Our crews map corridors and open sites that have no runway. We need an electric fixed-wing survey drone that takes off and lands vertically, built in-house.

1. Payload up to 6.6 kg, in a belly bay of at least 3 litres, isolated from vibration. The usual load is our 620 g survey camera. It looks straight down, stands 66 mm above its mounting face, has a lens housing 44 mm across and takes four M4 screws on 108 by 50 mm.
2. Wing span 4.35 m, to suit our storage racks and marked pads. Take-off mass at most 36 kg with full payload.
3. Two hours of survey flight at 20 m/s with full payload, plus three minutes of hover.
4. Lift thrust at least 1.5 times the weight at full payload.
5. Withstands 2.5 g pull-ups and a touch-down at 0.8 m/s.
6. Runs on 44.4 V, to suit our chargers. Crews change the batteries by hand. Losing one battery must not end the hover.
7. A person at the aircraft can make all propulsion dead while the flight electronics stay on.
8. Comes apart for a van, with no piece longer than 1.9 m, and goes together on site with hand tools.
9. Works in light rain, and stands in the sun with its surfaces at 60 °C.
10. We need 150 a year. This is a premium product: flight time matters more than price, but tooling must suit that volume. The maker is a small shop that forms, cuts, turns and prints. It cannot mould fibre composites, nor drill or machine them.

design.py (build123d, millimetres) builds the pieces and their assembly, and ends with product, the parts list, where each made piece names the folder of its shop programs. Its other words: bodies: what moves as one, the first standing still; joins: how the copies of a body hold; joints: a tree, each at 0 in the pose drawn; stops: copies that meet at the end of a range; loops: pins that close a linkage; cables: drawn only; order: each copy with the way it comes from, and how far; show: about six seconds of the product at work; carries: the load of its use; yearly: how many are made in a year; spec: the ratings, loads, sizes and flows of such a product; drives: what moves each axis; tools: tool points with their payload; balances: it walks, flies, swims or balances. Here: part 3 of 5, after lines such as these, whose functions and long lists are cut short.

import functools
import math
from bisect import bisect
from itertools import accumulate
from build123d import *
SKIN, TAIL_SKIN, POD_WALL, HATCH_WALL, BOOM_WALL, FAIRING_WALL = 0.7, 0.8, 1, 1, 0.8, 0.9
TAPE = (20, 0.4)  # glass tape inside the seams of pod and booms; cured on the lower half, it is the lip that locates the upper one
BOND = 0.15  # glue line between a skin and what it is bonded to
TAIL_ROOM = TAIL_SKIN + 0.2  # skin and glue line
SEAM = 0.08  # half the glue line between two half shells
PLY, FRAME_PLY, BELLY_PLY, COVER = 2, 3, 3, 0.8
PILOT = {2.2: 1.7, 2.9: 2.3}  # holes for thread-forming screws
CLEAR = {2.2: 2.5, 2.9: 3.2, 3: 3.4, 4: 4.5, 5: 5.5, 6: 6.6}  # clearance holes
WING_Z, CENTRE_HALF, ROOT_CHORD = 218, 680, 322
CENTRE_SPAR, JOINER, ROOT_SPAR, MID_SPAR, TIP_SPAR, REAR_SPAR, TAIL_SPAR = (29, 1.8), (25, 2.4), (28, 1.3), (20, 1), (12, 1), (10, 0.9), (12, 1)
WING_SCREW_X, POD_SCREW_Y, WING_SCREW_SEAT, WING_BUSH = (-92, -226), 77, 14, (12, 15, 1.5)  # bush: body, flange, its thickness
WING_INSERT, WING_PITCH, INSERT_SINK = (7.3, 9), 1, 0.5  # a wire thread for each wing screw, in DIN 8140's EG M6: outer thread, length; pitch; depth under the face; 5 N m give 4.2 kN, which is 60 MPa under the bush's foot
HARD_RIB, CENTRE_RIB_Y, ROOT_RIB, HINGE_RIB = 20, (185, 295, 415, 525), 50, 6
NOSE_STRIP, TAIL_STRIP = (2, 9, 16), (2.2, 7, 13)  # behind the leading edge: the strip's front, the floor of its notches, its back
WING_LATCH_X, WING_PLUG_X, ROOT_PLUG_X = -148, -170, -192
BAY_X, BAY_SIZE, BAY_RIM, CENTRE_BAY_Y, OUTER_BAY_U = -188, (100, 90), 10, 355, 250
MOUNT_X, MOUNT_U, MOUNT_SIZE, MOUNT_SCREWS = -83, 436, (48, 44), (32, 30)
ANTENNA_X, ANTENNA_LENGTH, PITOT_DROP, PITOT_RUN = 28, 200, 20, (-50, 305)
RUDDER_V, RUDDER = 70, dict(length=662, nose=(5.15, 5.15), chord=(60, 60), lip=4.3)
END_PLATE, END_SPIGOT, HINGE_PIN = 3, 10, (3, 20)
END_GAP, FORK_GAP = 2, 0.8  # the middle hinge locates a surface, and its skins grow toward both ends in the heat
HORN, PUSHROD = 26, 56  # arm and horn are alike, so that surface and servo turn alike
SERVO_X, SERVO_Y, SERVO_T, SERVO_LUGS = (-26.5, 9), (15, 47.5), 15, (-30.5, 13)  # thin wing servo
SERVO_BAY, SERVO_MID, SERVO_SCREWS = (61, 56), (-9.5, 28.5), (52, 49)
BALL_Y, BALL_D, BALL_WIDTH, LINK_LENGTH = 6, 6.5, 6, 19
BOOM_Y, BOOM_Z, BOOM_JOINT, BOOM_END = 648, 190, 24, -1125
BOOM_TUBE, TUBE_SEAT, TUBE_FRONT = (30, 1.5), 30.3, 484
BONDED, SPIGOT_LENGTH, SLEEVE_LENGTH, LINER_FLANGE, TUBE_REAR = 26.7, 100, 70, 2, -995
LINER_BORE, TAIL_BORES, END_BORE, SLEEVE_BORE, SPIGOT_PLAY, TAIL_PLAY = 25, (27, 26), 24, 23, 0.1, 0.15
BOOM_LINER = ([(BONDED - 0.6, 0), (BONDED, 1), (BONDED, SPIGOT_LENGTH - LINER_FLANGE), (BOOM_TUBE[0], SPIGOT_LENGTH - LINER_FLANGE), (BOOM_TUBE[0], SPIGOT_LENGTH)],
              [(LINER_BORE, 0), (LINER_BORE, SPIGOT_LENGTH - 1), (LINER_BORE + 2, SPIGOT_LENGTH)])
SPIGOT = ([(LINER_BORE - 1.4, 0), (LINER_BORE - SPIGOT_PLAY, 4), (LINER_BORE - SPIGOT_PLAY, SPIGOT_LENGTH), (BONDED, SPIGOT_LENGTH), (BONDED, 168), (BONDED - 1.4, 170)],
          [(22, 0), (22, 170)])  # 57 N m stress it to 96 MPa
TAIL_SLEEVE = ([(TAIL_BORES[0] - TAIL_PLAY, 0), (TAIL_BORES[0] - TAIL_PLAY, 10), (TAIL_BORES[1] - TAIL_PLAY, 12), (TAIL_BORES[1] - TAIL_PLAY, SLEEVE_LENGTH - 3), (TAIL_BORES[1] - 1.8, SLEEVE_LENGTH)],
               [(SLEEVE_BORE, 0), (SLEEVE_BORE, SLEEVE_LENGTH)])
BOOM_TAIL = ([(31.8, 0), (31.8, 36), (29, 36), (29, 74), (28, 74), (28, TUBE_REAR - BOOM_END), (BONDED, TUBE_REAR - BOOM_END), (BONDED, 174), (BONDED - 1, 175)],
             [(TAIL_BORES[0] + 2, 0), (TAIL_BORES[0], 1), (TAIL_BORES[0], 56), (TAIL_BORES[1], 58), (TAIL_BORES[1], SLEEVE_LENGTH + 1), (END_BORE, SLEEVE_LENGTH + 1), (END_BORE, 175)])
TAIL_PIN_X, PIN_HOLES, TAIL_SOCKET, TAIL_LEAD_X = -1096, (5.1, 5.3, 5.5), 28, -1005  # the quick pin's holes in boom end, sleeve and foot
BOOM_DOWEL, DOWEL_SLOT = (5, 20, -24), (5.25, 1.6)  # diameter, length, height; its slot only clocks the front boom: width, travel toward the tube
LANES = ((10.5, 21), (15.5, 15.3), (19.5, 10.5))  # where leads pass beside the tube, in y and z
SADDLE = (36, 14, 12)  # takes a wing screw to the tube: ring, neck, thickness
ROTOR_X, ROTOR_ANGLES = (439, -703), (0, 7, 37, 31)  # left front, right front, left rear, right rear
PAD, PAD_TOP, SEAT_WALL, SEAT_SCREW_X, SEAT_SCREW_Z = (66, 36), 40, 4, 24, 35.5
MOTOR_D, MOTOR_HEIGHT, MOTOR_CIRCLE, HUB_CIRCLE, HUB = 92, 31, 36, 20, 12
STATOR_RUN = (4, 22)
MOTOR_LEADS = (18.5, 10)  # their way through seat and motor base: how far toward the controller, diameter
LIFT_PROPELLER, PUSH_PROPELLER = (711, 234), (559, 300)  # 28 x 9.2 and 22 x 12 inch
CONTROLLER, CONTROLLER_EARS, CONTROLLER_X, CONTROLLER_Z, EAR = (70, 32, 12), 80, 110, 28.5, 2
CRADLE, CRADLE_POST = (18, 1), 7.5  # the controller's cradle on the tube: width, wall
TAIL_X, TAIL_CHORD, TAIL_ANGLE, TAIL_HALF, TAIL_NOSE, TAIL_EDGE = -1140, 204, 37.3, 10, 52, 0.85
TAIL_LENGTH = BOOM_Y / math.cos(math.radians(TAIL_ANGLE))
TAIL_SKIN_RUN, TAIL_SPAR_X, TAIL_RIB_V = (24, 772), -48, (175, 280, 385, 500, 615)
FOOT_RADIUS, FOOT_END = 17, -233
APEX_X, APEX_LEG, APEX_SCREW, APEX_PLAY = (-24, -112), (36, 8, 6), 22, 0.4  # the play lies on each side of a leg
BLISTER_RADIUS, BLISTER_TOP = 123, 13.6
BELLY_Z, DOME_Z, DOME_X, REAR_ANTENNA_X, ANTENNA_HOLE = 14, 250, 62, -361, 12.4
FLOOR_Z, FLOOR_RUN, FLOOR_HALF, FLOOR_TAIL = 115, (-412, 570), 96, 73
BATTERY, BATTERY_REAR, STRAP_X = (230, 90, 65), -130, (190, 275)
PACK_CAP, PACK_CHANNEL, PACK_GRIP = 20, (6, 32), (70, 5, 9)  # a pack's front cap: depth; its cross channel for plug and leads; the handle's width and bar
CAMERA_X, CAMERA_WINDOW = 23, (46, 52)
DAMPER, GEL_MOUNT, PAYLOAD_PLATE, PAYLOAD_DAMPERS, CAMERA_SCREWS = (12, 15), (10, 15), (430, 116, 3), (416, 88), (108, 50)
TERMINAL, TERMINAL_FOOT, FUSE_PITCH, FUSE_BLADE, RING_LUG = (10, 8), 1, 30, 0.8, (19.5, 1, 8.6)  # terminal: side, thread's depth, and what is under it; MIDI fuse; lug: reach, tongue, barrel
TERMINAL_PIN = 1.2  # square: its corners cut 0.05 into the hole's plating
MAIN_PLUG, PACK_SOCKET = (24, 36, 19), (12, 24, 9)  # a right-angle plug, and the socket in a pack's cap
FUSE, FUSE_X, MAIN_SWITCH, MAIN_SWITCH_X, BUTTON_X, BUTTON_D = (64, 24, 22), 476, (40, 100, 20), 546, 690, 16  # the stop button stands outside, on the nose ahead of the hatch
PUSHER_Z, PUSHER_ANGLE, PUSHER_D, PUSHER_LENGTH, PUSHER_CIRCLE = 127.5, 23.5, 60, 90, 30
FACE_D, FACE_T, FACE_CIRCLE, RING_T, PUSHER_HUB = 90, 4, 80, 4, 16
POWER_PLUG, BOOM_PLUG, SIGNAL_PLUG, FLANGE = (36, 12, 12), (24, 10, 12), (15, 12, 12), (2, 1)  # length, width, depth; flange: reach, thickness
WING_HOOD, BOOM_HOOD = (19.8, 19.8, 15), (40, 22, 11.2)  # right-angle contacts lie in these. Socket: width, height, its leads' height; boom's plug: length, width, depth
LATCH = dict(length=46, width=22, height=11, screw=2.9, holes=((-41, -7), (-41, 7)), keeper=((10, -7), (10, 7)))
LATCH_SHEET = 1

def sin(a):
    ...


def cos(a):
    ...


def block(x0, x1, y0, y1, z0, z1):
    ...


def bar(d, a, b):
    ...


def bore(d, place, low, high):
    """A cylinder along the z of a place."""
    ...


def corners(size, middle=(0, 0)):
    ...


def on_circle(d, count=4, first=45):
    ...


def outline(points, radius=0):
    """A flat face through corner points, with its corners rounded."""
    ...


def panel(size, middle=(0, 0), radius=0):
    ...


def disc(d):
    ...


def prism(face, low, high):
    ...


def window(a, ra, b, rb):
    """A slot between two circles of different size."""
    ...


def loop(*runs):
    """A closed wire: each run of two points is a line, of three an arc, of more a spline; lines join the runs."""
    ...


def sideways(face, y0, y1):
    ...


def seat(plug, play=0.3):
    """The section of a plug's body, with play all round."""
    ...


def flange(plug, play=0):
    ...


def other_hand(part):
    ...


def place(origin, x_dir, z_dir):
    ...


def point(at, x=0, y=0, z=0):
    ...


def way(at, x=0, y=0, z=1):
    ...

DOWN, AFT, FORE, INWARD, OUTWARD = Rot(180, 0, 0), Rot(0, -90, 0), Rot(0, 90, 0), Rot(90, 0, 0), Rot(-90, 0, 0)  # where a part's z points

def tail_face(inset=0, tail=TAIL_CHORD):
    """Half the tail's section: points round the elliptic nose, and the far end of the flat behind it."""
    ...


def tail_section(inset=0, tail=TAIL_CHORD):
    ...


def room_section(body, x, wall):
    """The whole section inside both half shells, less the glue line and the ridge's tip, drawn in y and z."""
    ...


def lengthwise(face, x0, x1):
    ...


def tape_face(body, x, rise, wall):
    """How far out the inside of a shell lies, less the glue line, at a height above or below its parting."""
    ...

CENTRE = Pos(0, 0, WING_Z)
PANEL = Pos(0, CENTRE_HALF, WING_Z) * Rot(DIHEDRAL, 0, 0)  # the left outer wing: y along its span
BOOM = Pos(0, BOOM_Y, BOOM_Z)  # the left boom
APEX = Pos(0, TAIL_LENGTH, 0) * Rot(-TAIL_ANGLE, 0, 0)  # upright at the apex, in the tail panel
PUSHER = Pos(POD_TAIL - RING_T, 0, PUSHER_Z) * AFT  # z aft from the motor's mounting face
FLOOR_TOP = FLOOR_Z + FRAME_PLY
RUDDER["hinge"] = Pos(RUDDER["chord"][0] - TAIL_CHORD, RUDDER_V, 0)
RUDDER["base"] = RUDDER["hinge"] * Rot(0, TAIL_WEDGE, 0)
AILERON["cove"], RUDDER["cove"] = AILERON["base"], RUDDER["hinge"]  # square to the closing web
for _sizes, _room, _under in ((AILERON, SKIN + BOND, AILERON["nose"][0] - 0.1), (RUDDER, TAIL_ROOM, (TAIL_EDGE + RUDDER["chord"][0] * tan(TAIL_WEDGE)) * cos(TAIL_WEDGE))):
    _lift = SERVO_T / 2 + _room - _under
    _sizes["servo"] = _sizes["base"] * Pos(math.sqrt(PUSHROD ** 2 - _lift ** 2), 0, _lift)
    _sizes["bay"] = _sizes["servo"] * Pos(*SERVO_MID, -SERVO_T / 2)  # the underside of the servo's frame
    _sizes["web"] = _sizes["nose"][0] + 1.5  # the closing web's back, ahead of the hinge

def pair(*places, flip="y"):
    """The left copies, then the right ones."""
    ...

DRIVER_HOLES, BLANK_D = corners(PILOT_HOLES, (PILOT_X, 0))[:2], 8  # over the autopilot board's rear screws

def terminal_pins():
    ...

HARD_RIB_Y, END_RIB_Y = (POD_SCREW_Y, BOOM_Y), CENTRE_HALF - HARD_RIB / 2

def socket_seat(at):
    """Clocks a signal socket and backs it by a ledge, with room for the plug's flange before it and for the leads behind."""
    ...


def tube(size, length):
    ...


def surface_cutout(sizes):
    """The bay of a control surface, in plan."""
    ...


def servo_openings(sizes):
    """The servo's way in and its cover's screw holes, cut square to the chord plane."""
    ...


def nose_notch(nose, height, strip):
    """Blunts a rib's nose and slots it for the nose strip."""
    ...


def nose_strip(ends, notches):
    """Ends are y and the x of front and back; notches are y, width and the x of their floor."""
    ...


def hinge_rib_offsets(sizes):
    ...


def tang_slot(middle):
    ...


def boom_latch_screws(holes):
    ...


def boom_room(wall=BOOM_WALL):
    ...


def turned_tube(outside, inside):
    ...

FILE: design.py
def make_boom_liner():
    """Bonded in the rear tube's mouth, which its flange shields."""
    return turned_tube(*BOOM_LINER)


TAIL_SOCKET_X = BOOM_END + SLEEVE_LENGTH + FLANGE[1]
SOCKET_SCREW = Pos(TAIL_SOCKET_X + TAIL_SOCKET - 5, 0, BOOM_TAIL[0][4][0] / 2)
END_FRAME = Pos(BOOM_END, 0, 0) * FORE
END_HOLES = [(END_FRAME.inverse() * at, diameter, depth) for at, diameter, depth in  # for the quick pin, the socket's screw and the tail's leads
             ((Pos(TAIL_PIN_X, 0, BOOM_TAIL[0][0][0] / 2), PIN_HOLES[0], 35), (SOCKET_SCREW, CLEAR[2.2], 5), (Pos(TAIL_LEAD_X, 0, SOCKET_SCREW.position.Z), 8, 8))]


def make_boom_end():
    """Bonded into the rear tube."""
    with BuildPart() as end:
        add(turned_tube(*BOOM_TAIL))
        add([bore(diameter, at, -depth, 1) for at, diameter, depth in END_HOLES], mode=Mode.SUBTRACT)
    return end.part


def lanes():
    return [window((s * LANES[0][0], LANES[0][1]), 3.4, (s * LANES[2][0], LANES[2][1]), 3) for s in (1, -1)]


def bulkhead(body="front", x=200):
    """A boom's section between its tapes, drawn in y and z."""
    return room_section(body, x, BOOM_WALL) & panel((2 * (tape_face(body, x, -TAPE[0] / 2, BOOM_WALL) - TAPE[1] - 0.2), 100))


BOOM_RING_X = -950


def make_boom_ring():
    """Centres the tube in the boom's taper, and passes the tail's leads; drawn in y and z."""
    with BuildPart() as ring:
        with BuildSketch():
            add(bulkhead("rear", BOOM_RING_X))
            add([disc(TUBE_SEAT), panel((6, 8), (0, BOOM_TUBE[0] / 2), 2)], mode=Mode.SUBTRACT)
        extrude(amount=FRAME_PLY)
    return ring.part


EAR_SCREWS = [(s * CONTROLLER_EARS / 2, 0) for s in (1, -1)]


def make_controller_cradle():
    """Bonded on the boom's tube."""
    reach = (CONTROLLER_EARS + CRADLE_POST) / 2 + 2
    with BuildPart() as cradle:
        add(lengthwise(disc(TUBE_SEAT + 2 * CRADLE[1]) & panel((CRADLE[0], 40), (0, 20)), -reach, reach))
        add([bar(CRADLE_POST, (x, y, 10), (x, y, CONTROLLER_Z - EAR)) for x, y in EAR_SCREWS])
        add(lengthwise(disc(TUBE_SEAT), -reach, reach), mode=Mode.SUBTRACT)
        add([bar(PILOT[2.9], (x, y, CONTROLLER_Z - EAR - 9), (x, y, CONTROLLER_Z)) for x, y in EAR_SCREWS], mode=Mode.SUBTRACT)
    return cradle.part


def make_motor_pad():
    """Bonded round the tube."""
    half = PAD[0] / 2 - 0.05
    with BuildPart() as pad:
        with BuildSketch(Plane.XY.offset(PAD_TOP)):
            RectangleRounded(2 * half, PAD[1], 3)
        extrude(amount=LANES[0][1] + 1 - PAD_TOP)
        add([lengthwise(disc(TUBE_SEAT + 4), -half, half), lengthwise(panel((13, 20), (0, BOOM_TUBE[0] / 2 + 5)), -half, half)])
        add([lengthwise(bulkhead(), x, x + 4) for x in (-half, half - 4)])
        add([lengthwise(face, -PAD[0], PAD[0]) for face in (disc(TUBE_SEAT), *lanes(), Pos(0, -25) * disc(8))], mode=Mode.SUBTRACT)
        with BuildSketch(Plane.XY.offset(PAD_TOP)):  # room for the motor's screws and leads
            RectangleRounded(33.2, 33.2, 3.5)
        extrude(amount=TUBE_SEAT / 2 + 2.3 - PAD_TOP, mode=Mode.SUBTRACT)
        reach = MOTOR_LEADS[0] + MOTOR_LEADS[1] / 2
        add([block(10, reach + 4.5, -15, 15, TUBE_SEAT / 2 + 2.3, SEAT_SCREW_Z - 4), block(10, reach + 1, -8, 8, 20, PAD_TOP)], mode=Mode.SUBTRACT)  # the leads rise here
        add([bore(4, at, -8, 1) for at in SEAT_INSERTS], mode=Mode.SUBTRACT)
    return pad.part


SEAT_INSERTS = [Pos(x, s * PAD[1] / 2, SEAT_SCREW_Z) * turn for s, turn in ((1, OUTWARD), (-1, INWARD)) for x in (SEAT_SCREW_X, -SEAT_SCREW_X)]
SEAT_HALF, SEAT_CHEEK, SEAT_HOLE = PAD[1] / 2 + SEAT_WALL, 9, 18


def make_motor_seat():
    """A saddle between motor and boom; its top lies at z = 0."""
    with BuildPart() as seat:
        with BuildSketch():
            RectangleRounded(PAD[0] + 4, 2 * SEAT_HALF, 3)
        extrude(amount=-SEAT_WALL - SEAT_CHEEK)
        with BuildSketch(Plane.XY.offset(-SEAT_WALL)):
            Rectangle(2 * PAD[0], PAD[1] + 0.1)
        extrude(amount=-SEAT_CHEEK, mode=Mode.SUBTRACT)
        Hole(SEAT_HOLE / 2)
        with Locations((MOTOR_LEADS[0], 0)):
            Hole(MOTOR_LEADS[1] / 2)
        with Locations(*on_circle(MOTOR_CIRCLE)):
            Hole(CLEAR[4] / 2)
        with BuildSketch(Plane.XZ):
            with Locations(*((x, SEAT_SCREW_Z - PAD_TOP - SEAT_WALL) for x in (SEAT_SCREW_X, -SEAT_SCREW_X))):
                Circle(CLEAR[3] / 2)
        extrude(amount=SEAT_HALF, both=True, mode=Mode.SUBTRACT)
    return seat.part


FRONT_PLUG = place((BOOM_JOINT, 0, 22.5), (0, 1, 0), (1, 0, 0))  # above the tube
COLLAR_END, SOCKET_END = BOOM_JOINT + 15, BOOM_JOINT - 46
DOWEL = Pos(BOOM_JOINT - BOOM_DOWEL[1] / 2, 0, BOOM_DOWEL[2]) * FORE


def make_boom_spigot():
    """Its thick end is bonded into the front boom's tube, and the other slides into the rear one's liner."""
    return turned_tube(*SPIGOT)


def joint_seats(side):
    """For the tube, and for the boom's plug with a ledge behind it, on one side of the joint."""
    depth = lambda reach: sorted((0, side * reach))
    return [lengthwise(disc(TUBE_SEAT), -100, 100),
            FRONT_PLUG * prism(seat(BOOM_PLUG), *depth(BOOM_PLUG[2] + SEAM)), FRONT_PLUG * prism(seat(BOOM_PLUG, -2), *depth(BOOM_PLUG[2] + 6))]

def make_boom_collar():
    """Ends the front boom: it hoops the tube's mouth and holds socket, dowel and the latches' keepers.."""
    with BuildPart() as collar:
        add(lengthwise(boom_room(), BOOM_JOINT + SEAM, COLLAR_END))
        add([*joint_seats(1), bore(BOOM_DOWEL[0] + 0.1, DOWEL, -1, BOOM_DOWEL[1] + 0.1)], mode=Mode.SUBTRACT)
        add([bore(PILOT[LATCH["screw"]], at * Rot(0, 0, 90), -11.5, 1) for at in boom_latch_screws("keeper")], mode=Mode.SUBTRACT)
    return collar.part


def make_boom_socket():
    """Ends the rear boom, under the wing's nose: it hoops the tube's mouth, holds plug and latches, and takes the dowel in a slot.."""
    below_leads = panel((80, 60), (0, LANES[2][1] - 30))
    room = boom_room(FAIRING_WALL) + (boom_room() & panel((80, 40), (0, -20)))  # inside the fairing above, and the thinner shell below
    with BuildPart() as socket:
        add([lengthwise(room, BOOM_JOINT - 14, BOOM_JOINT - SEAM), lengthwise(room & below_leads, SOCKET_END, SOCKET_END + 10)])
        add(lengthwise(disc(TUBE_SEAT + 4) & below_leads, SOCKET_END, BOOM_JOINT - 1))
        add(joint_seats(-1), mode=Mode.SUBTRACT)
        slot = lambda z, wider=0: DOWEL * Pos(0, 0, z) * window((-DOWEL_SLOT[1] / 2, 0), DOWEL_SLOT[0] / 2 + wider, (DOWEL_SLOT[1] / 2, 0), DOWEL_SLOT[0] / 2 + wider).outer_wire()
        add(Solid.make_loft([slot(-1), slot(BOOM_DOWEL[1] / 2 - 1), slot(BOOM_DOWEL[1] / 2, 0.8)], True), mode=Mode.SUBTRACT)
        add([bore(PILOT[LATCH["screw"]], at * Rot(0, 0, 90), -11.5, 1) for at in boom_latch_screws("holes")], mode=Mode.SUBTRACT)
    return socket.part


SADDLE_TOP = WING_Z - BOOM_Z - POD_WALL - BOND  # the wing's bushes bear here
SADDLE_FORMER_X = [x + s * (SADDLE[2] / 2 + FRAME_PLY / 2 + BOND) for x, s in zip(WING_SCREW_X, (1, -1))]


def make_boom_saddle():
    """A ring round the tube, tapped for a wing screw's insert; drawn in y and z."""
    with BuildPart() as saddle:
        with BuildSketch() as ring:
            Circle(SADDLE[0] / 2)
            Rectangle(SADDLE[1], SADDLE_TOP, align=(Align.CENTER, Align.MIN))
            fillet(ring.vertices().filter_by_position(Axis.Y, 1, SADDLE_TOP - 1), 2)
            Circle(TUBE_SEAT / 2, mode=Mode.SUBTRACT)
        extrude(amount=SADDLE[2] / 2, both=True)
        add(bar(WING_INSERT[0], (0, 0, 0), (0, 50, 0)), mode=Mode.SUBTRACT)
    return saddle.part


def make_plug_seat():
    """Spaces the two saddles on the tube."""
    floor, half = WING_Z - BOOM_Z - BOOM_HOOD[2] - BOND, BOOM_HOOD[1] / 2 + BOND
    with BuildPart() as cradle:
        add(lengthwise(disc(TUBE_SEAT + 3) & panel((40, 40), (0, -12)), WING_SCREW_X[1] + SADDLE[2] / 2 + BOND, WING_SCREW_X[0] - SADDLE[2] / 2 - BOND))
        bed = outline([(-16, 4), (16, 4), (half + 1.6, floor), (half + 1.6, floor + 6), (-half - 1.6, floor + 6), (-half - 1.6, floor)]) - panel((2 * half, 20), (0, floor + 10))
        add(lengthwise(bed, WING_PLUG_X - BOOM_HOOD[0] / 2, WING_PLUG_X + BOOM_HOOD[0] / 2))
        add(lengthwise(disc(TUBE_SEAT), -300, 0), mode=Mode.SUBTRACT)
    return cradle.part


def saddle_former(x):
    """Stands against a saddle and carries the boom's deck, drawn in y and z."""
    deck = WING_Z - BOOM_Z - FAIRING_WALL - BOND
    with BuildPart() as former:
        with BuildSketch() as plate:
            add(bulkhead("rear", x))
            add([panel((80, 40), (0, deck + 20)), disc(TUBE_SEAT), *lanes(), Pos(0, -25) * disc(8)], mode=Mode.SUBTRACT)
            fillet(plate.vertices().group_by(Axis.Y)[-1], 3)
        extrude(amount=FRAME_PLY)
    return former.part


def make_saddle_former():
    return saddle_former(SADDLE_FORMER_X[0])


def make_rear_saddle_former():
    return saddle_former(SADDLE_FORMER_X[1])


def make_tail_socket():
    """A bung in the boom's end for the tail's socket, set and clocked by one screw."""
    face = Pos(TAIL_SOCKET_X, 0, 0) * FORE
    with BuildPart() as bung:
        add(bore(END_BORE - 0.3, face, 0, TAIL_SOCKET))
        chamfer(bung.edges().filter_by(GeomType.CIRCLE), 0.8)
        add([*socket_seat(face), bore(8, face, 0, TAIL_SOCKET), bore(PILOT[2.2], SOCKET_SCREW, -12, 1)], mode=Mode.SUBTRACT)
    return bung.part


# ---------------------------------------------------------------- tail
BLISTER = Pos(point(RUDDER["servo"], -6).X, RUDDER_V + SERVO_MID[1], BLISTER_TOP + TAIL_ROOM - BOND - BLISTER_RADIUS)


def blister(inset=0):
    return BLISTER * Rot(0, 90, 0) * Solid.make_sphere(BLISTER_RADIUS - inset) & block(-TAIL_CHORD, 0, 0, 300, 2 + inset, 30)


def tail_body(side, inset=0, past=0):
    """The whole panel, for the skin on one side of its chord plane; for the outer one with the servo's blister."""
    body = sideways(tail_section(inset, TAIL_CHORD + past), TAIL_SKIN_RUN[0] - past, TAIL_SKIN_RUN[1] + past)
    return body.fuse(blister(inset)) if side > 0 else body


def tail_skin(side):
    with BuildPart() as skin:
        add(tail_body(side))
        add(tail_body(side, TAIL_SKIN, 1), mode=Mode.SUBTRACT)
        split(bisect_by=Plane.XY.offset(side * SEAM), keep=Keep.TOP if side > 0 else Keep.BOTTOM)
        add(surface_cutout(RUDDER), mode=Mode.SUBTRACT)
        if side < 0:
            add(servo_openings(RUDDER), mode=Mode.SUBTRACT)
    return skin.part


@functools.cache
def make_right_outer_tail_skin():
    return tail_skin(1)


@functools.cache
def make_right_inner_tail_skin():
    return tail_skin(-1)


def make_left_outer_tail_skin():
    return other_hand(make_right_outer_tail_skin())


def make_left_inner_tail_skin():
    return other_hand(make_right_inner_tail_skin())


def tail_rib(width, end, hinge=False):
    with BuildPart() as rib:
        with BuildSketch(Plane.XZ):
            add(tail_section(TAIL_ROOM, end))
            add([window((-18, 0), 2.8, (-32, 0), 4.6), window((-68, 0), 5, (-116, 0), 2.6), nose_notch(0, 0, TAIL_STRIP)], mode=Mode.SUBTRACT)
            with Locations((TAIL_SPAR_X, 0)):
                Circle(TAIL_SPAR[0] / 2 + 0.1, mode=Mode.SUBTRACT)
            if hinge:
                with Locations((RUDDER["hinge"].position.X, 0)):
                    Circle(HINGE_PIN[0] / 2 + 0.15, mode=Mode.SUBTRACT)
        extrude(amount=width / 2, both=True)
    return rib.part


def make_tail_rib():
    return tail_rib(PLY, TAIL_CHORD - RUDDER["chord"][0] - RUDDER["web"] - PLY - 0.1)


def make_tail_hinge_rib():
    return tail_rib(HINGE_RIB, TAIL_CHORD - 24, True)


def make_tail_web():
    """Closes the tail ahead of the ruddervator."""
    with BuildPart() as web:
        with BuildSketch():
            Rectangle(RUDDER["length"] + 2 * END_GAP - 0.2, 2 * tail_face(TAIL_SKIN + 0.1, TAIL_CHORD - RUDDER["chord"][0] - RUDDER["web"])[1].Y)
            add(tang_slot(0), mode=Mode.SUBTRACT)
        extrude(amount=PLY / 2, both=True)
    return web.part


TAIL_INSIDE = (TAIL_SKIN_RUN[0] + 12 - SEAM, TAIL_SKIN_RUN[1] - 12 + SEAM)  # between the spigots of foot and apex block
TAIL_RIBS = [*((v, PLY) for v in TAIL_RIB_V), *((RUDDER_V + v, HINGE_RIB) for v in hinge_rib_offsets(RUDDER))]


def make_tail_nose_strip():
    """Its notches space and clock the ribs, its ends stop foot and apex block, and it backs the skins' seam."""
    return nose_strip([(v, -TAIL_STRIP[0], -TAIL_STRIP[2]) for v in TAIL_INSIDE], [(v, width + 0.2, 0.1 - TAIL_STRIP[1]) for v, width in TAIL_RIBS])


TAIL_SPAR_RUN = (-12, TAIL_SKIN_RUN[1] + 24)


def make_tail_spar():
    return tube(TAIL_SPAR, TAIL_SPAR_RUN[1] - TAIL_SPAR_RUN[0])


FOOT_FRONT = BOOM_END - TAIL_X - 2 * SEAM
FOOT_TIP = FOOT_FRONT + SLEEVE_LENGTH
UPRIGHT = Rot(-TAIL_ANGLE, 0, 0)  # the boom's frame, in the tail panel
TAIL_PLUG = Pos(FOOT_TIP, 0, 0) * UPRIGHT * FORE
SLEEVE_PIN = Pos(TAIL_BORES[1] / 2, 0, TAIL_PIN_X - TAIL_X - FOOT_FRONT) * FORE


@functools.cache
def make_right_tail_foot():
    """The boom's end cone with the root of the tail panel, and the spigot that carries its sleeve into the boom."""
    r, s, root = FOOT_RADIUS, SLEEVE_BORE / 2 - 0.15, TAIL_SKIN_RUN[0] - 2 * SEAM
    with BuildPart() as foot:
        with BuildSketch():
            add(Face(loop([(FOOT_TIP, 0), (FOOT_TIP, s - 0.6)], [(FOOT_TIP - 0.6, s), (FOOT_FRONT, s)], [(FOOT_FRONT, r), (-110, r)],
                          [(-110, r), (-165, r - 1.4), (-214, r - 6)], [(-214, r - 6), (-227, r - 10.5), (FOOT_END, 0)])))
        revolve(axis=Axis.X)
        add([sideways(tail_section(), 0, root), sideways(tail_section(TAIL_ROOM, TAIL_CHORD - 24), root, root + 12)])
        with BuildSketch():  # hollow
            Polygon((FOOT_TIP - SIGNAL_PLUG[2], 0), (FOOT_TIP - SIGNAL_PLUG[2], 9.3), (FOOT_FRONT + 24, 9.3), (FOOT_FRONT + 20, 7), (FOOT_FRONT - 4, 7),
                    (FOOT_FRONT - 12, r - 1.5), (-120, r - 1.5), (-170, r - 3.2), (-212, r - 7.4), (-212, 0), align=None)
        revolve(axis=Axis.X, mode=Mode.SUBTRACT)
        add([sideways(w, 0, root + 13) for w in (window((-13, 0), 4, (-32, 0), 7), window((-64, 0), 7.4, (-164, 0), 1.2))], mode=Mode.SUBTRACT)
        add(bar(TAIL_SPAR[0] + 0.25, (TAIL_SPAR_X, TAIL_SPAR_RUN[0] - 0.2, 0), (TAIL_SPAR_X, 50, 0)), mode=Mode.SUBTRACT)
        add([bore(PIN_HOLES[2], Pos(TAIL_PIN_X - TAIL_X, 0, 0) * UPRIGHT, -20, 20), TAIL_PLUG * prism(seat(SIGNAL_PLUG), -SIGNAL_PLUG[2] - 1, 1)], mode=Mode.SUBTRACT)
    return foot.part


def make_left_tail_foot():
    return other_hand(make_right_tail_foot())


def make_tail_sleeve():
    """Bonded over a foot's spigot. Both sleeves cure on the joined tail, pinned in a jig that has the two boom ends at the booms' distance."""
    with BuildPart() as sleeve:
        add(turned_tube(*TAIL_SLEEVE))
        add(bore(PIN_HOLES[1], SLEEVE_PIN, -2 * BOOM_TUBE[0], 1), mode=Mode.SUBTRACT)
    return sleeve.part


APEX_SCREWS = [Pos(x, TAIL_LENGTH - APEX_SCREW, APEX_LEG[2] / 2 + 2) for x in APEX_X]


@functools.cache
def make_right_apex_block():
    """The mitred top of a tail panel, with sockets for the two joiners."""
    start = TAIL_SKIN_RUN[1] + 2 * SEAM
    webs = [panel((width, 40), (x, 0)) for x, width in (*((x, APEX_LEG[1] + 4) for x in APEX_X), (TAIL_SPAR_X, TAIL_SPAR[0] + 3), (0, 8))]
    cells = tail_section(TAIL_ROOM + 1, TAIL_CHORD - 34).cut(*webs)
    with BuildPart() as apex:
        add([sideways(tail_section(), start, TAIL_LENGTH + 12), sideways(tail_section(TAIL_ROOM, TAIL_CHORD - 24), start - 12, start)])
        split(bisect_by=Plane(APEX * INWARD).offset(0.05))
        add([sideways(cell, start - 13, TAIL_LENGTH - 9) for cell in cells.faces()], mode=Mode.SUBTRACT)
        add(bar(TAIL_SPAR[0] + 0.25, (TAIL_SPAR_X, start - 13, 0), (TAIL_SPAR_X, TAIL_SPAR_RUN[1] + 0.2, 0)), mode=Mode.SUBTRACT)
        for x, at in zip(APEX_X, APEX_SCREWS):
            add(block(x - APEX_LEG[1] / 2 - APEX_PLAY, x + APEX_LEG[1] / 2 + APEX_PLAY, TAIL_LENGTH - APEX_LEG[0] - 0.5, TAIL_LENGTH + 12, -APEX_LEG[2] / 2 - 0.3, APEX_LEG[2] / 2), mode=Mode.SUBTRACT)
            add([bore(CLEAR[3], at, -3, 1), bore(6.4, at, 0, 8)], mode=Mode.SUBTRACT)
    return apex.part


def make_left_apex_block():
    return other_hand(make_right_apex_block())


APEX_LEGS = [Rot(0, 0, 180 + TAIL_ANGLE), Rot(0, 0, -TAIL_ANGLE)]


def make_apex_joiner():
    """A flat vee, tapped M3 through each leg."""
    rise = APEX_LEG[2] / 2
    ends = [point(APEX_LEGS[1], APEX_LEG[0], y) for y in (rise, -rise)]
    with BuildPart() as joiner:
        with BuildSketch():
            add(outline([(0, rise / cos(TAIL_ANGLE)), *ends, (0, -rise / cos(TAIL_ANGLE)), *((-p.X, p.Y) for p in ends[::-1])], 1))
        extrude(amount=APEX_LEG[1] / 2, both=True)
        add([leg * bar(3, (APEX_SCREW, -5, 0), (APEX_SCREW, 5, 0)) for leg in APEX_LEGS], mode=Mode.SUBTRACT)
    return joiner.part


# ---------------------------------------------------------------- turned fittings
def turned(profile):
    """A part turned about z from its half section."""
    with BuildPart() as part:
        with BuildSketch(Plane.XZ):
            add(outline(profile))
        revolve(axis=Axis.Z)
    return part.part


CLAMP_PLATE, DRIVER, WASHER = (32, 3), (28, 9), (26, 4)
GRUB, SHAFT_FLAT = Pos(DRIVER[0] / 2, 0, 5.5) * FORE, 3.5  # the driver's set screw, and the flat that it bears on
SHOULDER = FACE_T + 4  # of the pusher's shaft, behind the mounting face


def make_clamp_plate():
    with BuildPart() as plate:
        with BuildSketch():
            Circle(CLAMP_PLATE[0] / 2)
            Circle(3, mode=Mode.SUBTRACT)
            with Locations(*on_circle(HUB_CIRCLE)):
                Circle(CLEAR[3] / 2, mode=Mode.SUBTRACT)
        extrude(amount=CLAMP_PLATE[1])
    return plate.part


def make_wing_bush():
    """Takes the wing screw's preload past the plastics, and locates the wing on pod or boom."""
    bore_r, r, flange, under, end = 3.25, WING_BUSH[0] / 2, WING_BUSH[1] / 2, WING_SCREW_SEAT - WING_BUSH[2], -POD_WALL - BOND
    return turned([(bore_r, end), (r - 0.3, end), (r, end + 0.3), (r, under), (flange, under), (flange, WING_SCREW_SEAT), (bore_r, WING_SCREW_SEAT)])


def make_propeller_driver():
    """Bears on the shaft's narrow shoulder under the nut's 7 kN (11 N m), and is set on its flat."""
    with BuildPart() as driver:
        add(turned([(4.05, 0), (7, 0), (DRIVER[0] / 2, 3), (DRIVER[0] / 2, DRIVER[1]), (4.05, DRIVER[1])]))
        add(bore(3, GRUB, -DRIVER[0] / 2, 1), mode=Mode.SUBTRACT)
    return driver.part


def make_propeller_washer():
    return turned([(4.05, 0), (WASHER[0] / 2, 0), (WASHER[0] / 2, 1.5), (8, WASHER[1]), (4.05, WASHER[1])])


# ---------------------------------------------------------------- bought units
BLADE = [(0.075, 0.3), (0.1, 0.2), (0.15, 0.12), (0.185, 0.085), (0.19, 0.075), (0.18, 0.07), (0.165, 0.065),
         (0.148, 0.065), (0.13, 0.065), (0.11, 0.065), (0.085, 0.07), (0.04, 0.09)]  # chord / radius, thickness / chord


def propeller(size, hub, hand, holes):
    """Two twisted blades along x on a round hub that stands on z = 0; hand 1 turns anticlockwise, seen from the thrust's side."""
    radius, boss, sections = size[0] / 2, 19 if holes else 16, []
    for k, (chord, thick) in enumerate(BLADE):
        r = boss / 2 + (radius - boss / 2) * k / (len(BLADE) - 1)
        twist = math.degrees(math.atan(size[1] / (2 * math.pi * r))) * min(1, k / 3) ** 1.5
        at = Pos(r, -hand * (chord - BLADE[0][0]) * radius * 0.15, hub / 2 + 0.4 * k) * Rot(hand * twist, 0, 0)
        turns = [15 * j for j in range(13)]
        faces = [[(chord * radius / 2 * cos(t) * s, chord * radius * thick / 2 * sin(t) * s) for t in turns] for s in (1, -1)]
        sections.append(at * (Plane.YZ * loop(*faces)))
    blade = Solid.make_loft(sections)
    with BuildPart() as prop:
        Cylinder(boss, hub, rotation=(0, 0, 90), align=(Align.CENTER, Align.CENTER, Align.MIN))
        add([blade, Rot(0, 0, 180) * blade])
        add([bar(10.1 if holes else 8.1, (0, 0, -1), (0, 0, 30)), *(bar(3.2, (x, y, -1), (x, y, 30)) for x, y in holes)], mode=Mode.SUBTRACT)
    return prop.part


def make_anticlockwise_propeller():
    return propeller(LIFT_PROPELLER, HUB, 1, on_circle(HUB_CIRCLE))


def make_clockwise_propeller():
    return propeller(LIFT_PROPELLER, HUB, -1, on_circle(HUB_CIRCLE))


def make_pusher_propeller():
    return propeller(PUSH_PROPELLER, PUSHER_HUB, 1, [])


def winding(inner, outer, low, high, teeth):
    """A wound stator ring."""
    with BuildPart() as stator:
        with BuildSketch(Plane.XY.offset(low)):
            Circle(inner + 3)
            with PolarLocations((inner + outer) / 2 + 1, teeth):
                Rectangle(outer - inner - 2.2, 2 * math.pi * (inner + 3) / teeth - 1)
            Circle(inner, mode=Mode.SUBTRACT)
        extrude(amount=high - low)
    return stator.part


def make_lift_motor_base():
    """Mounting plate, bearing tube and stator carrier of a flat outrunner; four M4 on a 36 circle."""
    with BuildPart() as base:
        add(turned([(7, 0), (25, 0), (28, 3), (28, STATOR_RUN[1]), (25.5, STATOR_RUN[1]), (25.5, 7), (13, 7), (13, 22), (10.5, 22), (10.5, 17), (9, 17), (9, 7), (10.5, 7), (10.5, 2), (7, 2)]))
        add([bar(4, (x, y, 0), (x, y, 7)) for x, y in on_circle(MOTOR_CIRCLE)], mode=Mode.SUBTRACT)
        add([bore(MOTOR_LEADS[1], Pos(MOTOR_LEADS[0], 0), 0, 8), block(24, 30, -5, 5, 8, STATOR_RUN[1] + 1)], mode=Mode.SUBTRACT)  # the leads' way to the winding
    return base.part


def make_lift_motor_winding():
    return winding(28, MOTOR_D / 2 - 4, *STATOR_RUN, 36)


def make_lift_motor_bearing():
    return turned([(6.03, 0), (10.5, 0), (10.5, 5), (6.03, 5)])  # 6801


def make_lift_motor_bell():
    """Magnet ring, spoked lid and shaft; four M3 on a 20 circle and a 10 pilot for the propeller."""
    r = MOTOR_D / 2
    with BuildPart() as bell:
        add(turned([(0, 0.8), (6.8, 0.8), (6.8, 1.8), (6, 1.8), (6, 22.2), (8, 22.2), (8, 23), (r - 3.4, 23), (r - 3.4, 7),
                    (r, 7), (r, 23), (r - 4, 26.5), (19, 27.5), (17, MOTOR_HEIGHT), (5, MOTOR_HEIGHT), (5, MOTOR_HEIGHT + 4), (0, MOTOR_HEIGHT + 4)]))
        with BuildSketch(Plane.XY.offset(22.5)):
            with PolarLocations(31, 8):
                RectangleRounded(15, 13, 4)
        extrude(amount=6, mode=Mode.SUBTRACT)
        add([bar(3, (x, y, 24), (x, y, MOTOR_HEIGHT)) for x, y in on_circle(HUB_CIRCLE)], mode=Mode.SUBTRACT)
    return bell.part


def make_pusher_motor_base():
    """z points aft from the mounting face; four M4 on a 30 circle."""
    end = 10 - PUSHER_LENGTH
    with BuildPart() as base:
        add(turned([(6, 0), (20, 0), (20, -8), (12, -8), (12, end), (9.5, end), (9.5, end + 5), (8, end + 5), (8, -7), (9.5, -7), (9.5, -2), (6, -2)]))
        add([bar(4, (x, y, 0), (x, y, -8)) for x, y in on_circle(PUSHER_CIRCLE)], mode=Mode.SUBTRACT)
    return base.part


def make_pusher_motor_winding():
    return winding(12, PUSHER_D / 2 - 4, 12 - PUSHER_LENGTH, -12, 24)


def make_pusher_motor_bearing():
    return turned([(5.03, 0), (9.5, 0), (9.5, 5), (5.03, 5)])  # 6800


def make_pusher_motor_bell():
    r, end = PUSHER_D / 2, -PUSHER_LENGTH
    with BuildPart() as bell:
        add(turned([(0, end), (r - 4, end), (r, end + 4), (r, -12), (r - 3.4, -12), (r - 3.4, end + 6), (6.5, end + 6), (6.5, end + 9.8), (5, end + 9.8), (5, -1.8), (5.8, -1.8), (5.8, -0.8),
                    (5, -0.8), (5, SHOULDER), (4, SHOULDER), (4, SHOULDER + 39), (0, SHOULDER + 39)]))
        add([bar(11, (x, y, end - 1), (x, y, end + 7)) for x, y in on_circle(34, 6)], mode=Mode.SUBTRACT)
        add(block(SHAFT_FLAT, 5, -3, 3, SHOULDER + 3, SHOULDER + 8), mode=Mode.SUBTRACT)
    return bell.part


def make_motor_controller():
    """Its heat spreader is the face with the ears, at z = 0."""
    with BuildPart() as controller:
        with BuildSketch():
            RectangleRounded(*CONTROLLER[:2], 3)
        extrude(amount=CONTROLLER[2])
        with BuildSketch(Plane.XY.offset(CONTROLLER[2])):
            with GridLocations(0, 4.5, 1, 6):
                Rectangle(2 * CONTROLLER[0], 2.8)
        extrude(amount=-2, mode=Mode.SUBTRACT)
        with BuildSketch():
            SlotCenterToCenter(CONTROLLER_EARS, 9)
            with GridLocations(CONTROLLER_EARS, 0, 2, 1):
                Circle(1.6, mode=Mode.SUBTRACT)
        extrude(amount=EAR)
    return controller.part


def make_servo():
    """The case lies on its side."""
    with BuildPart() as case:
        add(sideways(panel((SERVO_X[1] - SERVO_X[0], SERVO_T), (sum(SERVO_X) / 2, 0), 1.5), *SERVO_Y))
        with BuildSketch():
            with Locations((sum(SERVO_LUGS) / 2, SERVO_MID[1])):
                SlotCenterToCenter(SERVO_LUGS[1] - SERVO_LUGS[0], 7.6)
            with Locations(*((x, SERVO_MID[1]) for x in SERVO_LUGS)):
                Circle(1.2, mode=Mode.SUBTRACT)
        extrude(amount=0.75, both=True)
        add([bar(6.06, (0, SERVO_Y[0], 0), (0, SERVO_Y[0] + 12, 0)), bar(10.2, (0, SERVO_Y[0] + 5, 0), (0, SERVO_Y[0] + 8.2, 0))], mode=Mode.SUBTRACT)
    return case.part


def make_servo_arm():
    """Output gear, 25-tooth spline and the arm that is sold with it, tapped M3."""
    face = BALL_Y + BALL_WIDTH / 2
    with BuildPart() as arm:
        add(sideways(window((0, 0), 5, (0, -HORN), 3.5), face, face + 3))
        add([bar(6, (0, face, 0), (0, SERVO_Y[0] + 11.8, 0)), bar(10, (0, SERVO_Y[0] + 5.1, 0), (0, SERVO_Y[0] + 8.1, 0)), bar(9, (0, face, 0), (0, SERVO_Y[0] - 0.3, 0))])
        add(bar(3, (0, face - 1, -HORN), (0, face + 4, -HORN)), mode=Mode.SUBTRACT)
    return arm.part


def make_link_socket():
    with BuildPart() as socket:
        Cylinder(4.8, 3.6)
        add(bar(5.4, (4, 0, 0), (LINK_LENGTH, 0, 0)))
        Sphere(BALL_D / 2 + 0.04, mode=Mode.SUBTRACT)
        add(bar(3, (8, 0, 0), (LINK_LENGTH, 0, 0)), mode=Mode.SUBTRACT)
    return socket.part


def make_link_ball():
    with BuildPart() as ball:
        Sphere(BALL_D / 2)
        Box(BALL_D + 1, BALL_D + 1, BALL_WIDTH - 1.4, mode=Mode.INTERSECT)
        Cylinder(2.2, BALL_WIDTH)
        Hole(1.53)
    return ball.part


def keyed_plug(size, collar=0, rise=0):
    """A keyed shell whose body lies under z = 0."""
    with BuildPart() as plug:
        add(prism(seat(size, 0), -size[2], rise))
        if collar:
            add(prism(flange(size), rise - collar, rise))
        with BuildSketch(Plane.XY.offset(rise)):
            RectangleRounded(size[0] - 5, size[1] - 4, 2)
        extrude(amount=7)
        chamfer(plug.edges().group_by(Axis.Z)[-1], 0.8)
        add(block(1, 3, -5, 5, rise + 1, rise + 8), mode=Mode.SUBTRACT)
    return plug.part


def keyed_socket(size):
    with BuildPart() as socket:
        add(prism(seat(size, 0), 0, size[2]))
        with BuildSketch():
            RectangleRounded(size[0] - 5, size[1] - 4, 2)
        extrude(amount=7.5, mode=Mode.SUBTRACT)
        add(block(1.3, 2.7, 1 - size[1] / 2, size[1] / 2 - 1, 1.5, 8))
    return socket.part


def make_power_socket():
    """Right-angle: its crimp contacts clip in from either side, so the leads run straight along the span.."""
    width, height, level = WING_HOOD
    with BuildPart() as socket:
        add([prism(flange(POWER_PLUG), 0, SKIN), prism(seat(POWER_PLUG, 0), 0, 2)])
        hood = panel((POWER_PLUG[0], 2 * height), radius=4) & panel((100, height), (0, SKIN + BOND + height / 2))
        add(sideways(hood, -width / 2, width / 2))
        with BuildSketch():
            RectangleRounded(POWER_PLUG[0] - 5, POWER_PLUG[1] - 4, 2)
        extrude(amount=7.5, mode=Mode.SUBTRACT)
        add(block(1.3, 2.7, 1 - POWER_PLUG[1] / 2, POWER_PLUG[1] / 2 - 1, 1.5, 8))
        add([sideways(panel((POWER_PLUG[0] - 2, 7.4), (0, level), 3), y - 2, y + 2) for y in (width / 2, -width / 2)], mode=Mode.SUBTRACT)
    return socket.part


def make_boom_plug():
    """Right-angle: its contacts are potted in a closed hood, and the leads leave both ends, side by side.."""
    with BuildPart() as plug:
        add(keyed_plug((*POWER_PLUG[:2], 2 * POD_WALL), POD_WALL))
        add(prism(panel(BOOM_HOOD[:2], radius=1), -BOOM_HOOD[2], -POD_WALL))
    return plug.part


def draw_latch(sizes):
    """An over-centre latch, shut: base, lever and wire loop. x = 0 is the joint, and the loop reaches over it."""
    length, width, height, wire = sizes["length"], sizes["width"], sizes["height"], sizes["height"] / 5
    tail = max(x for x, _ in sizes["holes"]) + sizes["screw"] + 0.6
    with BuildPart() as latch:
        with BuildSketch():
            add(panel((length - 4, width), (-length / 2 - 2, 0), 2))
            with Locations(*sizes["holes"]):
                Circle(CLEAR[sizes["screw"]] / 2, mode=Mode.SUBTRACT)
        extrude(amount=LATCH_SHEET)
        lever = outline([(-4, 0.5), (-4, height), (tail * 0.6, height), (tail, height * 0.75), (tail, height * 0.5), (tail * 0.55, 0.5)], height / 10)
        add(sideways(lever, 0.5 + wire - width / 2, width / 2 - wire - 0.5))
        add(block(-9, -3, 2 + wire - width / 2, width / 2 - wire - 2, LATCH_SHEET, height + 1), mode=Mode.SUBTRACT)
        add(bar(wire * 1.4, (-6.5, 0.2 + wire - width / 2, height * 0.72), (-6.5, width / 2 - wire - 0.2, height * 0.72)))
        with BuildSketch(Plane.XY.offset(height * 0.4)):
            front, back = 3.2 + wire, tail * 0.5
            add(panel((front - back, width), ((front + back) / 2, 0), wire * 1.2))
            add(panel((front - back - 2 * wire, width - 2 * wire), ((front + back) / 2, 0), wire * 0.4), mode=Mode.SUBTRACT)
        extrude(amount=wire * 0.9 / 2, both=True)
    return latch.part


def keeper(sizes):
    """The plate with the hook that the latch's loop pulls on."""
    width, height = sizes["width"], sizes["height"]
    end = max(x for x, _ in sizes["keeper"]) + 3.5
    with BuildPart() as plate:
        with BuildSketch():
            add(panel((end - 2, width), (end / 2 + 1, 0), 1))
            with Locations(*sizes["keeper"]):
                Circle(CLEAR[sizes["screw"]] / 2, mode=Mode.SUBTRACT)
        extrude(amount=LATCH_SHEET)
        add(sideways(outline([(2, 0), (2.9, 0), (2.9, height * 0.72), (3.9, height * 0.85), (3.3, height * 0.95), (2, height * 0.8)]), -width / 4.5, width / 4.5))
    return plate.part


def make_quick_pin():
    """5 x 34 ball-lock pin with a button head; the head bears on z = 0."""
    with BuildPart() as pin:
        add(turned([(0, -42), (1.8, -42), (2.48, -41), (2.48, 0), (5.5, 0), (5.5, 10), (9, 12), (9, 18), (3, 19), (3, 23), (0, 23)]))
        with Locations((1.7, 0, -2 * FOOT_RADIUS - 1.6), (-1.7, 0, -2 * FOOT_RADIUS - 1.6)):
            Sphere(1.3)
    return pin.part


def cased(size, radius=3):
    """A plain unit that stands on z = 0."""
    with BuildPart() as unit:
        with BuildSketch():
            RectangleRounded(*size[:2], radius)
        extrude(amount=size[2])
        chamfer(unit.edges().group_by(Axis.Z)[-1], radius / 3)
    return unit.part


PACK_PLUG = Pos(BATTERY[0] / 2 - PACK_CAP, 0, sum(PACK_CHANNEL) / 2) * FORE


def make_battery():
    """Closed, and without leads. Its front cap has a handle and, sunk in a channel that opens to both sides, its socket."""
    (length, width, height), (grip, rail, deep) = BATTERY, PACK_GRIP
    front, cap = length / 2, length / 2 - PACK_CAP
    with BuildPart() as pack:
        Box(*BATTERY, align=(Align.CENTER, Align.CENTER, Align.MIN))
        chamfer(pack.faces().sort_by(Axis.X)[0].edges(), 3)
        add(block(cap, front, -width, width, *PACK_CHANNEL), mode=Mode.SUBTRACT)
        add(PACK_PLUG * prism(seat(PACK_SOCKET, 0), -PACK_SOCKET[2], 0), mode=Mode.SUBTRACT)
        add(block(cap, front, -grip / 2, grip / 2, PACK_CHANNEL[1] + 3, height), mode=Mode.SUBTRACT)
        add(sideways(panel((rail, deep), (front - rail / 2 - 0.5, height - deep / 2 - 0.5), 2), -grip / 2, grip / 2))
    return pack.part


def make_fuse():
    """A closed holder, whose two studs stand apart on its insulating base with the fuse between them."""
    with BuildPart() as holder:
        add(cased((*FUSE[:2], FUSE[2] - 8)))
        add(cased((FUSE[0] - 12, FUSE[1] - 3, FUSE[2])))
    return holder.part


def make_main_plug():
    """Its two leads leave sideways, along the pack's channel."""
    with BuildPart() as plug:
        add(cased(MAIN_PLUG))
        add(prism(seat(PACK_SOCKET, 0.04), 0.5 - PACK_SOCKET[2], 0))  # 0.04 tight, for the grip of its contacts
    return plug.part


BUTTON_STROKE = 2


def make_stop_switch():
    r = BUTTON_D / 2
    return turned([(0, -28), (r - 1, -28), (r - 1, -14), (r, -14), (r, 0), (r + 1, 0), (r + 1, 1.2), (r - 1.5, 1.8), (r - 1.5, -2), (r - 1, -2), (r - 1, -4 - BUTTON_STROKE), (0, -4 - BUTTON_STROKE)])


def make_stop_button():
    r = BUTTON_D / 2 - 1.55
    return turned([(0, -4), (r + 0.5, -4), (r + 0.5, -2), (r, -2), (r, 2.5), (0, 3)])


def make_terminal():
    """Pressed into the power board, tapped M5."""
    with BuildPart() as terminal:
        Box(TERMINAL[0], TERMINAL[0], TERMINAL[1], align=(Align.CENTER, Align.CENTER, Align.MIN))
        Hole(2.5)
        add(block(-TERMINAL[0] / 2, TERMINAL[0] / 2, -TERMINAL[0] / 2, TERMINAL[0] / 2, -TERMINAL_FOOT, 0))
        with BuildSketch(Plane.XY.offset(-TERMINAL_FOOT)):
            with terminal_pins():
                Rectangle(TERMINAL_PIN, TERMINAL_PIN)
        extrude(amount=-3.5)
    return terminal.part


def make_branch_fuse():
    """MIDI: two blades with M5 holes 30 apart, which only its element joins."""
    with BuildPart() as fuse:
        with BuildSketch():
            RectangleRounded(11, FUSE_PITCH + 11, 2)
            with Locations((0, FUSE_PITCH / 2), (0, -FUSE_PITCH / 2)):
                Circle(CLEAR[5] / 2, mode=Mode.SUBTRACT)
        extrude(amount=FUSE_BLADE)
        Box(12, 16, 8)
    return fuse.part


def make_ring_lug():
    """Crimped on a heavy lead, which leaves along x."""
    reach, tongue, barrel = RING_LUG
    with BuildPart() as lug:
        with BuildSketch():
            Circle(5)
            add(panel((12, 6), (6, 0)))
            Circle(CLEAR[5] / 2, mode=Mode.SUBTRACT)
        extrude(amount=tongue)
        add(bar(barrel, (9, 0, barrel / 2 - 0.5), (reach, 0, barrel / 2 - 0.5)))
    return lug.part

def make_battery_strap():
    """Goes round two packs and the floor."""
    with BuildPart() as strap:
        with BuildSketch(Plane.YZ):
            with Locations((0, (BATTERY[2] - FRAME_PLY) / 2)):
                RectangleRounded(2 * BATTERY[1] + 3.6, BATTERY[2] + FRAME_PLY + 3.1, 1.5)
                Rectangle(2 * BATTERY[1] + 0.6, BATTERY[2] + FRAME_PLY + 0.1, mode=Mode.SUBTRACT)
        extrude(amount=12.5, both=True)
        add(block(-15, 15, -16, 16, BATTERY[2] + 0.5, BATTERY[2] + 7))
    return strap.part


CAMERA_BODY, CAMERA_FLANGE = (92, 72, 46), 3


def make_camera():
    """Stands on z = 0 by the flange of its lens housing, and looks down."""
    with BuildPart() as camera:
        with BuildSketch():
            RectangleRounded(CAMERA_SCREWS[0] + 14, CAMERA_BODY[1], 5)
            with Locations(*corners(CAMERA_SCREWS)):
                Circle(CLEAR[4] / 2, mode=Mode.SUBTRACT)
        extrude(amount=CAMERA_FLANGE)
        add(turned([(0, 21), (31, 21), (31, 0), (22, -2), (22, -12), (19, -12), (17, -8), (0, -10)]))
        with BuildSketch(Plane.XY.offset(20)):
            RectangleRounded(*CAMERA_BODY[:2], 6)
        extrude(amount=CAMERA_BODY[2])
    return camera.part


def make_camera_glass():
    """Bonded over the belly cover's window."""
    with BuildPart() as glass:
        with BuildSketch():
            RectangleRounded(CAMERA_WINDOW[0] + 10, CAMERA_WINDOW[1] + 10, 4)
        extrude(amount=2)
    return glass.part


def make_lead_grommet():
    """Lines the leads' way through a motor seat."""
    r = MOTOR_LEADS[1] / 2
    return turned([(r - 0.5, SEAT_WALL), (r - 0.05, SEAT_WALL), (r - 0.05, 0), (r + 0.8, 0), (r + 0.8, -0.8), (r, -0.8), (r - 0.5, 0)])


def make_blanking_plug():
    r = BLANK_D / 2
    return turned([(0, -4), (r - 0.5, -4), (r + 0.4, -POD_WALL - 0.1), (r, -POD_WALL - 0.1), (r, 0), (r + 1.5, 0), (r + 1, 0.8), (0, 0.8)])


def make_gnss_dome():
    return turned([(0, -10), (6, -10), (6, 0), (38, 0), (47, 8), (48, 12), (44, 15), (33, 18), (28, 26), (16, 29), (0, 30)])


def make_rear_antenna():
    with BuildPart() as antenna:
        add(cased((34, 34, 15), 6))
        add(bar(12, (0, 0, -10), (0, 0, 0)))
    return antenna.part


def make_antenna_socket():
    return turned([(0, -9), (3.175, -9), (3.175, 0), (5.5, 0), (5.5, 2), (2.5, 2), (2.5, 6), (0, 6)])  # SMA, 1/4-36


def make_rod_antenna():
    return turned([(3.175, 0), (6.5, 0), (6.5, 30), (5.5, 34), (5.5, 95), (3.5, ANTENNA_LENGTH - 2), (2, ANTENNA_LENGTH), (0, ANTENNA_LENGTH), (0, 9), (3.175, 9)])


def make_pitot_tube():
    tip = PITOT_RUN[1] - PITOT_RUN[0]
    return turned([(0, 0), (4, 0), (4, tip - 50), (3, tip - 46), (3, tip - 4), (1.4, tip), (0.8, tip), (0.8, tip - 20), (0, tip - 20)])


def make_navigation_light():
    return turned([(0, -4), (3, -4), (3, 0), (5, 0), (5, 2), (4, 4.5), (2, 6), (0, 6.4)])


def buffer(size):
    """Silicone or gel between two tapped M3 ends."""
    r, h = size[0] / 2, size[1]
    return turned([(1.5, 0), (r, 0), (r, 3), (r - 1.2, h / 2), (r, h - 3), (r, h), (1.5, h), (1.5, h - 6), (0, h - 6), (0, 6), (1.5, 6)])


# ---------------------------------------------------------------- standard parts
def screw(d, length, head, key):
    """The head is a half section above z = 0; key is the width of its hexagon socket."""
    with BuildPart() as part:
        add(turned([(0, -length), (0.4 * d, -length), (d / 2, 0.12 * d - length), *head, (0, head[-1][1])]))
        with BuildSketch(Plane.XY.offset(head[-1][1])):
            RegularPolygon(key / 2, 6, major_radius=False)
        extrude(amount=-0.35 * d, mode=Mode.SUBTRACT)
    return part.part


def cap_screw(d, length):
    r = {3: 2.75, 4: 3.5, 6: 5, 8: 6.5}[d]
    return screw(d, length, [(d / 2, 0), (r, 0), (r, 0.9 * d), (0.9 * r, d)], {3: 2.5, 4: 3, 6: 5, 8: 6}[d])


def set_screw(length):
    return screw(3, length, [(1.5, 0)], 1.5)


def button_screw(length):
    return screw(3, length, [(1.5, 0), (2.85, 0), (2.85, 0.25), (2.3, 1.1), (1.4, 1.65)], 2)


def terminal_screw():
    return screw(5, 8, [(2.5, 0), (4.75, 0), (4.75, 0.41), (4.3, 1.1), (1.9, 2.75)], 3)


def make_thumb_screw():
    return turned([(0, -8), (1.2, -8), (1.5, -7.6), (1.5, 0), (3, 0), (3, 5), (6, 5), (6, 7.5), (0, 7.5)])  # DIN 464 M3 x 8


def tapping_screw(d, length):
    r, h = {2.2: (2.1, 1.83), 2.9: (2.75, 2.41)}[d]
    with BuildPart() as part:
        add(turned([(0, -length), (0.1 * d, -length), (d / 2, 0.8 * d - length), (d / 2, 0), (r, 0), (r, 0.55 * h), (0.66 * r, h), (0, h)]))
        with BuildSketch(Plane.XY.offset(h)):
            Rectangle(r, r / 4)
            Rectangle(r / 4, r)
        extrude(amount=-h / 2, mode=Mode.SUBTRACT)
    return part.part


def nut(d, flats, height, collar=0):
    with BuildPart() as part:
        with BuildSketch():
            RegularPolygon(flats / 2, 6, major_radius=False)
        extrude(amount=height)
        if collar:
            Cylinder(0.46 * flats, height + collar, align=(Align.CENTER, Align.CENTER, Align.MIN))
        Hole(d / 2)
    return part.part


def dowel(d, length):
    return turned([(0, 0), (0.4 * d, 0), (d / 2, 0.1 * d), (d / 2, length - 0.1 * d), (0.4 * d, length), (0, length)])


def bond_in_nut():
    """A flanged bond-in nut; the flange bears on z = 0."""
    return turned([(1.5, 1), (5, 1), (5, 0), (2.04, 0), (2.04, -2.4), (1.8, -2.8), (1.5, -2.8)])


def make_wing_insert():
    """A coil that springs open in its thread."""
    r, length = WING_INSERT[0] / 2, WING_INSERT[1]
    return turned([(3, 0), (r, 0), (r, -length), (3, -length)])


def make_insert():
    return turned([(1.5, 0), (2, 0), (2, -6), (1.5, -6)])


# ---------------------------------------------------------------- where the copies stand: left ones first, then right ones
SEATS = [at for x in ROTOR_X for at in pair(BOOM * Pos(x, 0, 0))]  # left front, right front, left rear, right rear
FORMERS = [at * Rot(0, 0, 180 * (k < 2)) for k, at in enumerate(SEATS)]  # x toward the controller
CRADLES = [at * Pos(CONTROLLER_X, 0) for at in FORMERS]
MOTORS = [at * Pos(0, 0, PAD_TOP + SEAT_WALL) for at in FORMERS]
BELLS = [at * Rot(0, 0, angle) for at, angle in zip(MOTORS, ROTOR_ANGLES)]
PUSHER_BELL = place(PUSHER.position, (0, sin(PUSHER_ANGLE), cos(PUSHER_ANGLE)), way(PUSHER))
BAYS = [at for spot in (CENTRE * Pos(BAY_X, CENTRE_BAY_Y, SKIN + BOND), PANEL * Pos(BAY_X, OUTER_BAY_U, SKIN + BOND)) for at in pair(spot)]
MOUNTS = pair(PANEL * Pos(MOUNT_X, MOUNT_U, SKIN + BOND))
FIXINGS = [at for y in HARD_RIB_Y for at in pair(CENTRE * Pos(0, y))]  # pod left, pod right, left boom, right boom
FLOOR, UNDER_FLOOR, BELLY = Pos(0, 0, FLOOR_TOP), Pos(0, 0, FLOOR_Z), Pos(0, 0, BELLY_Z)
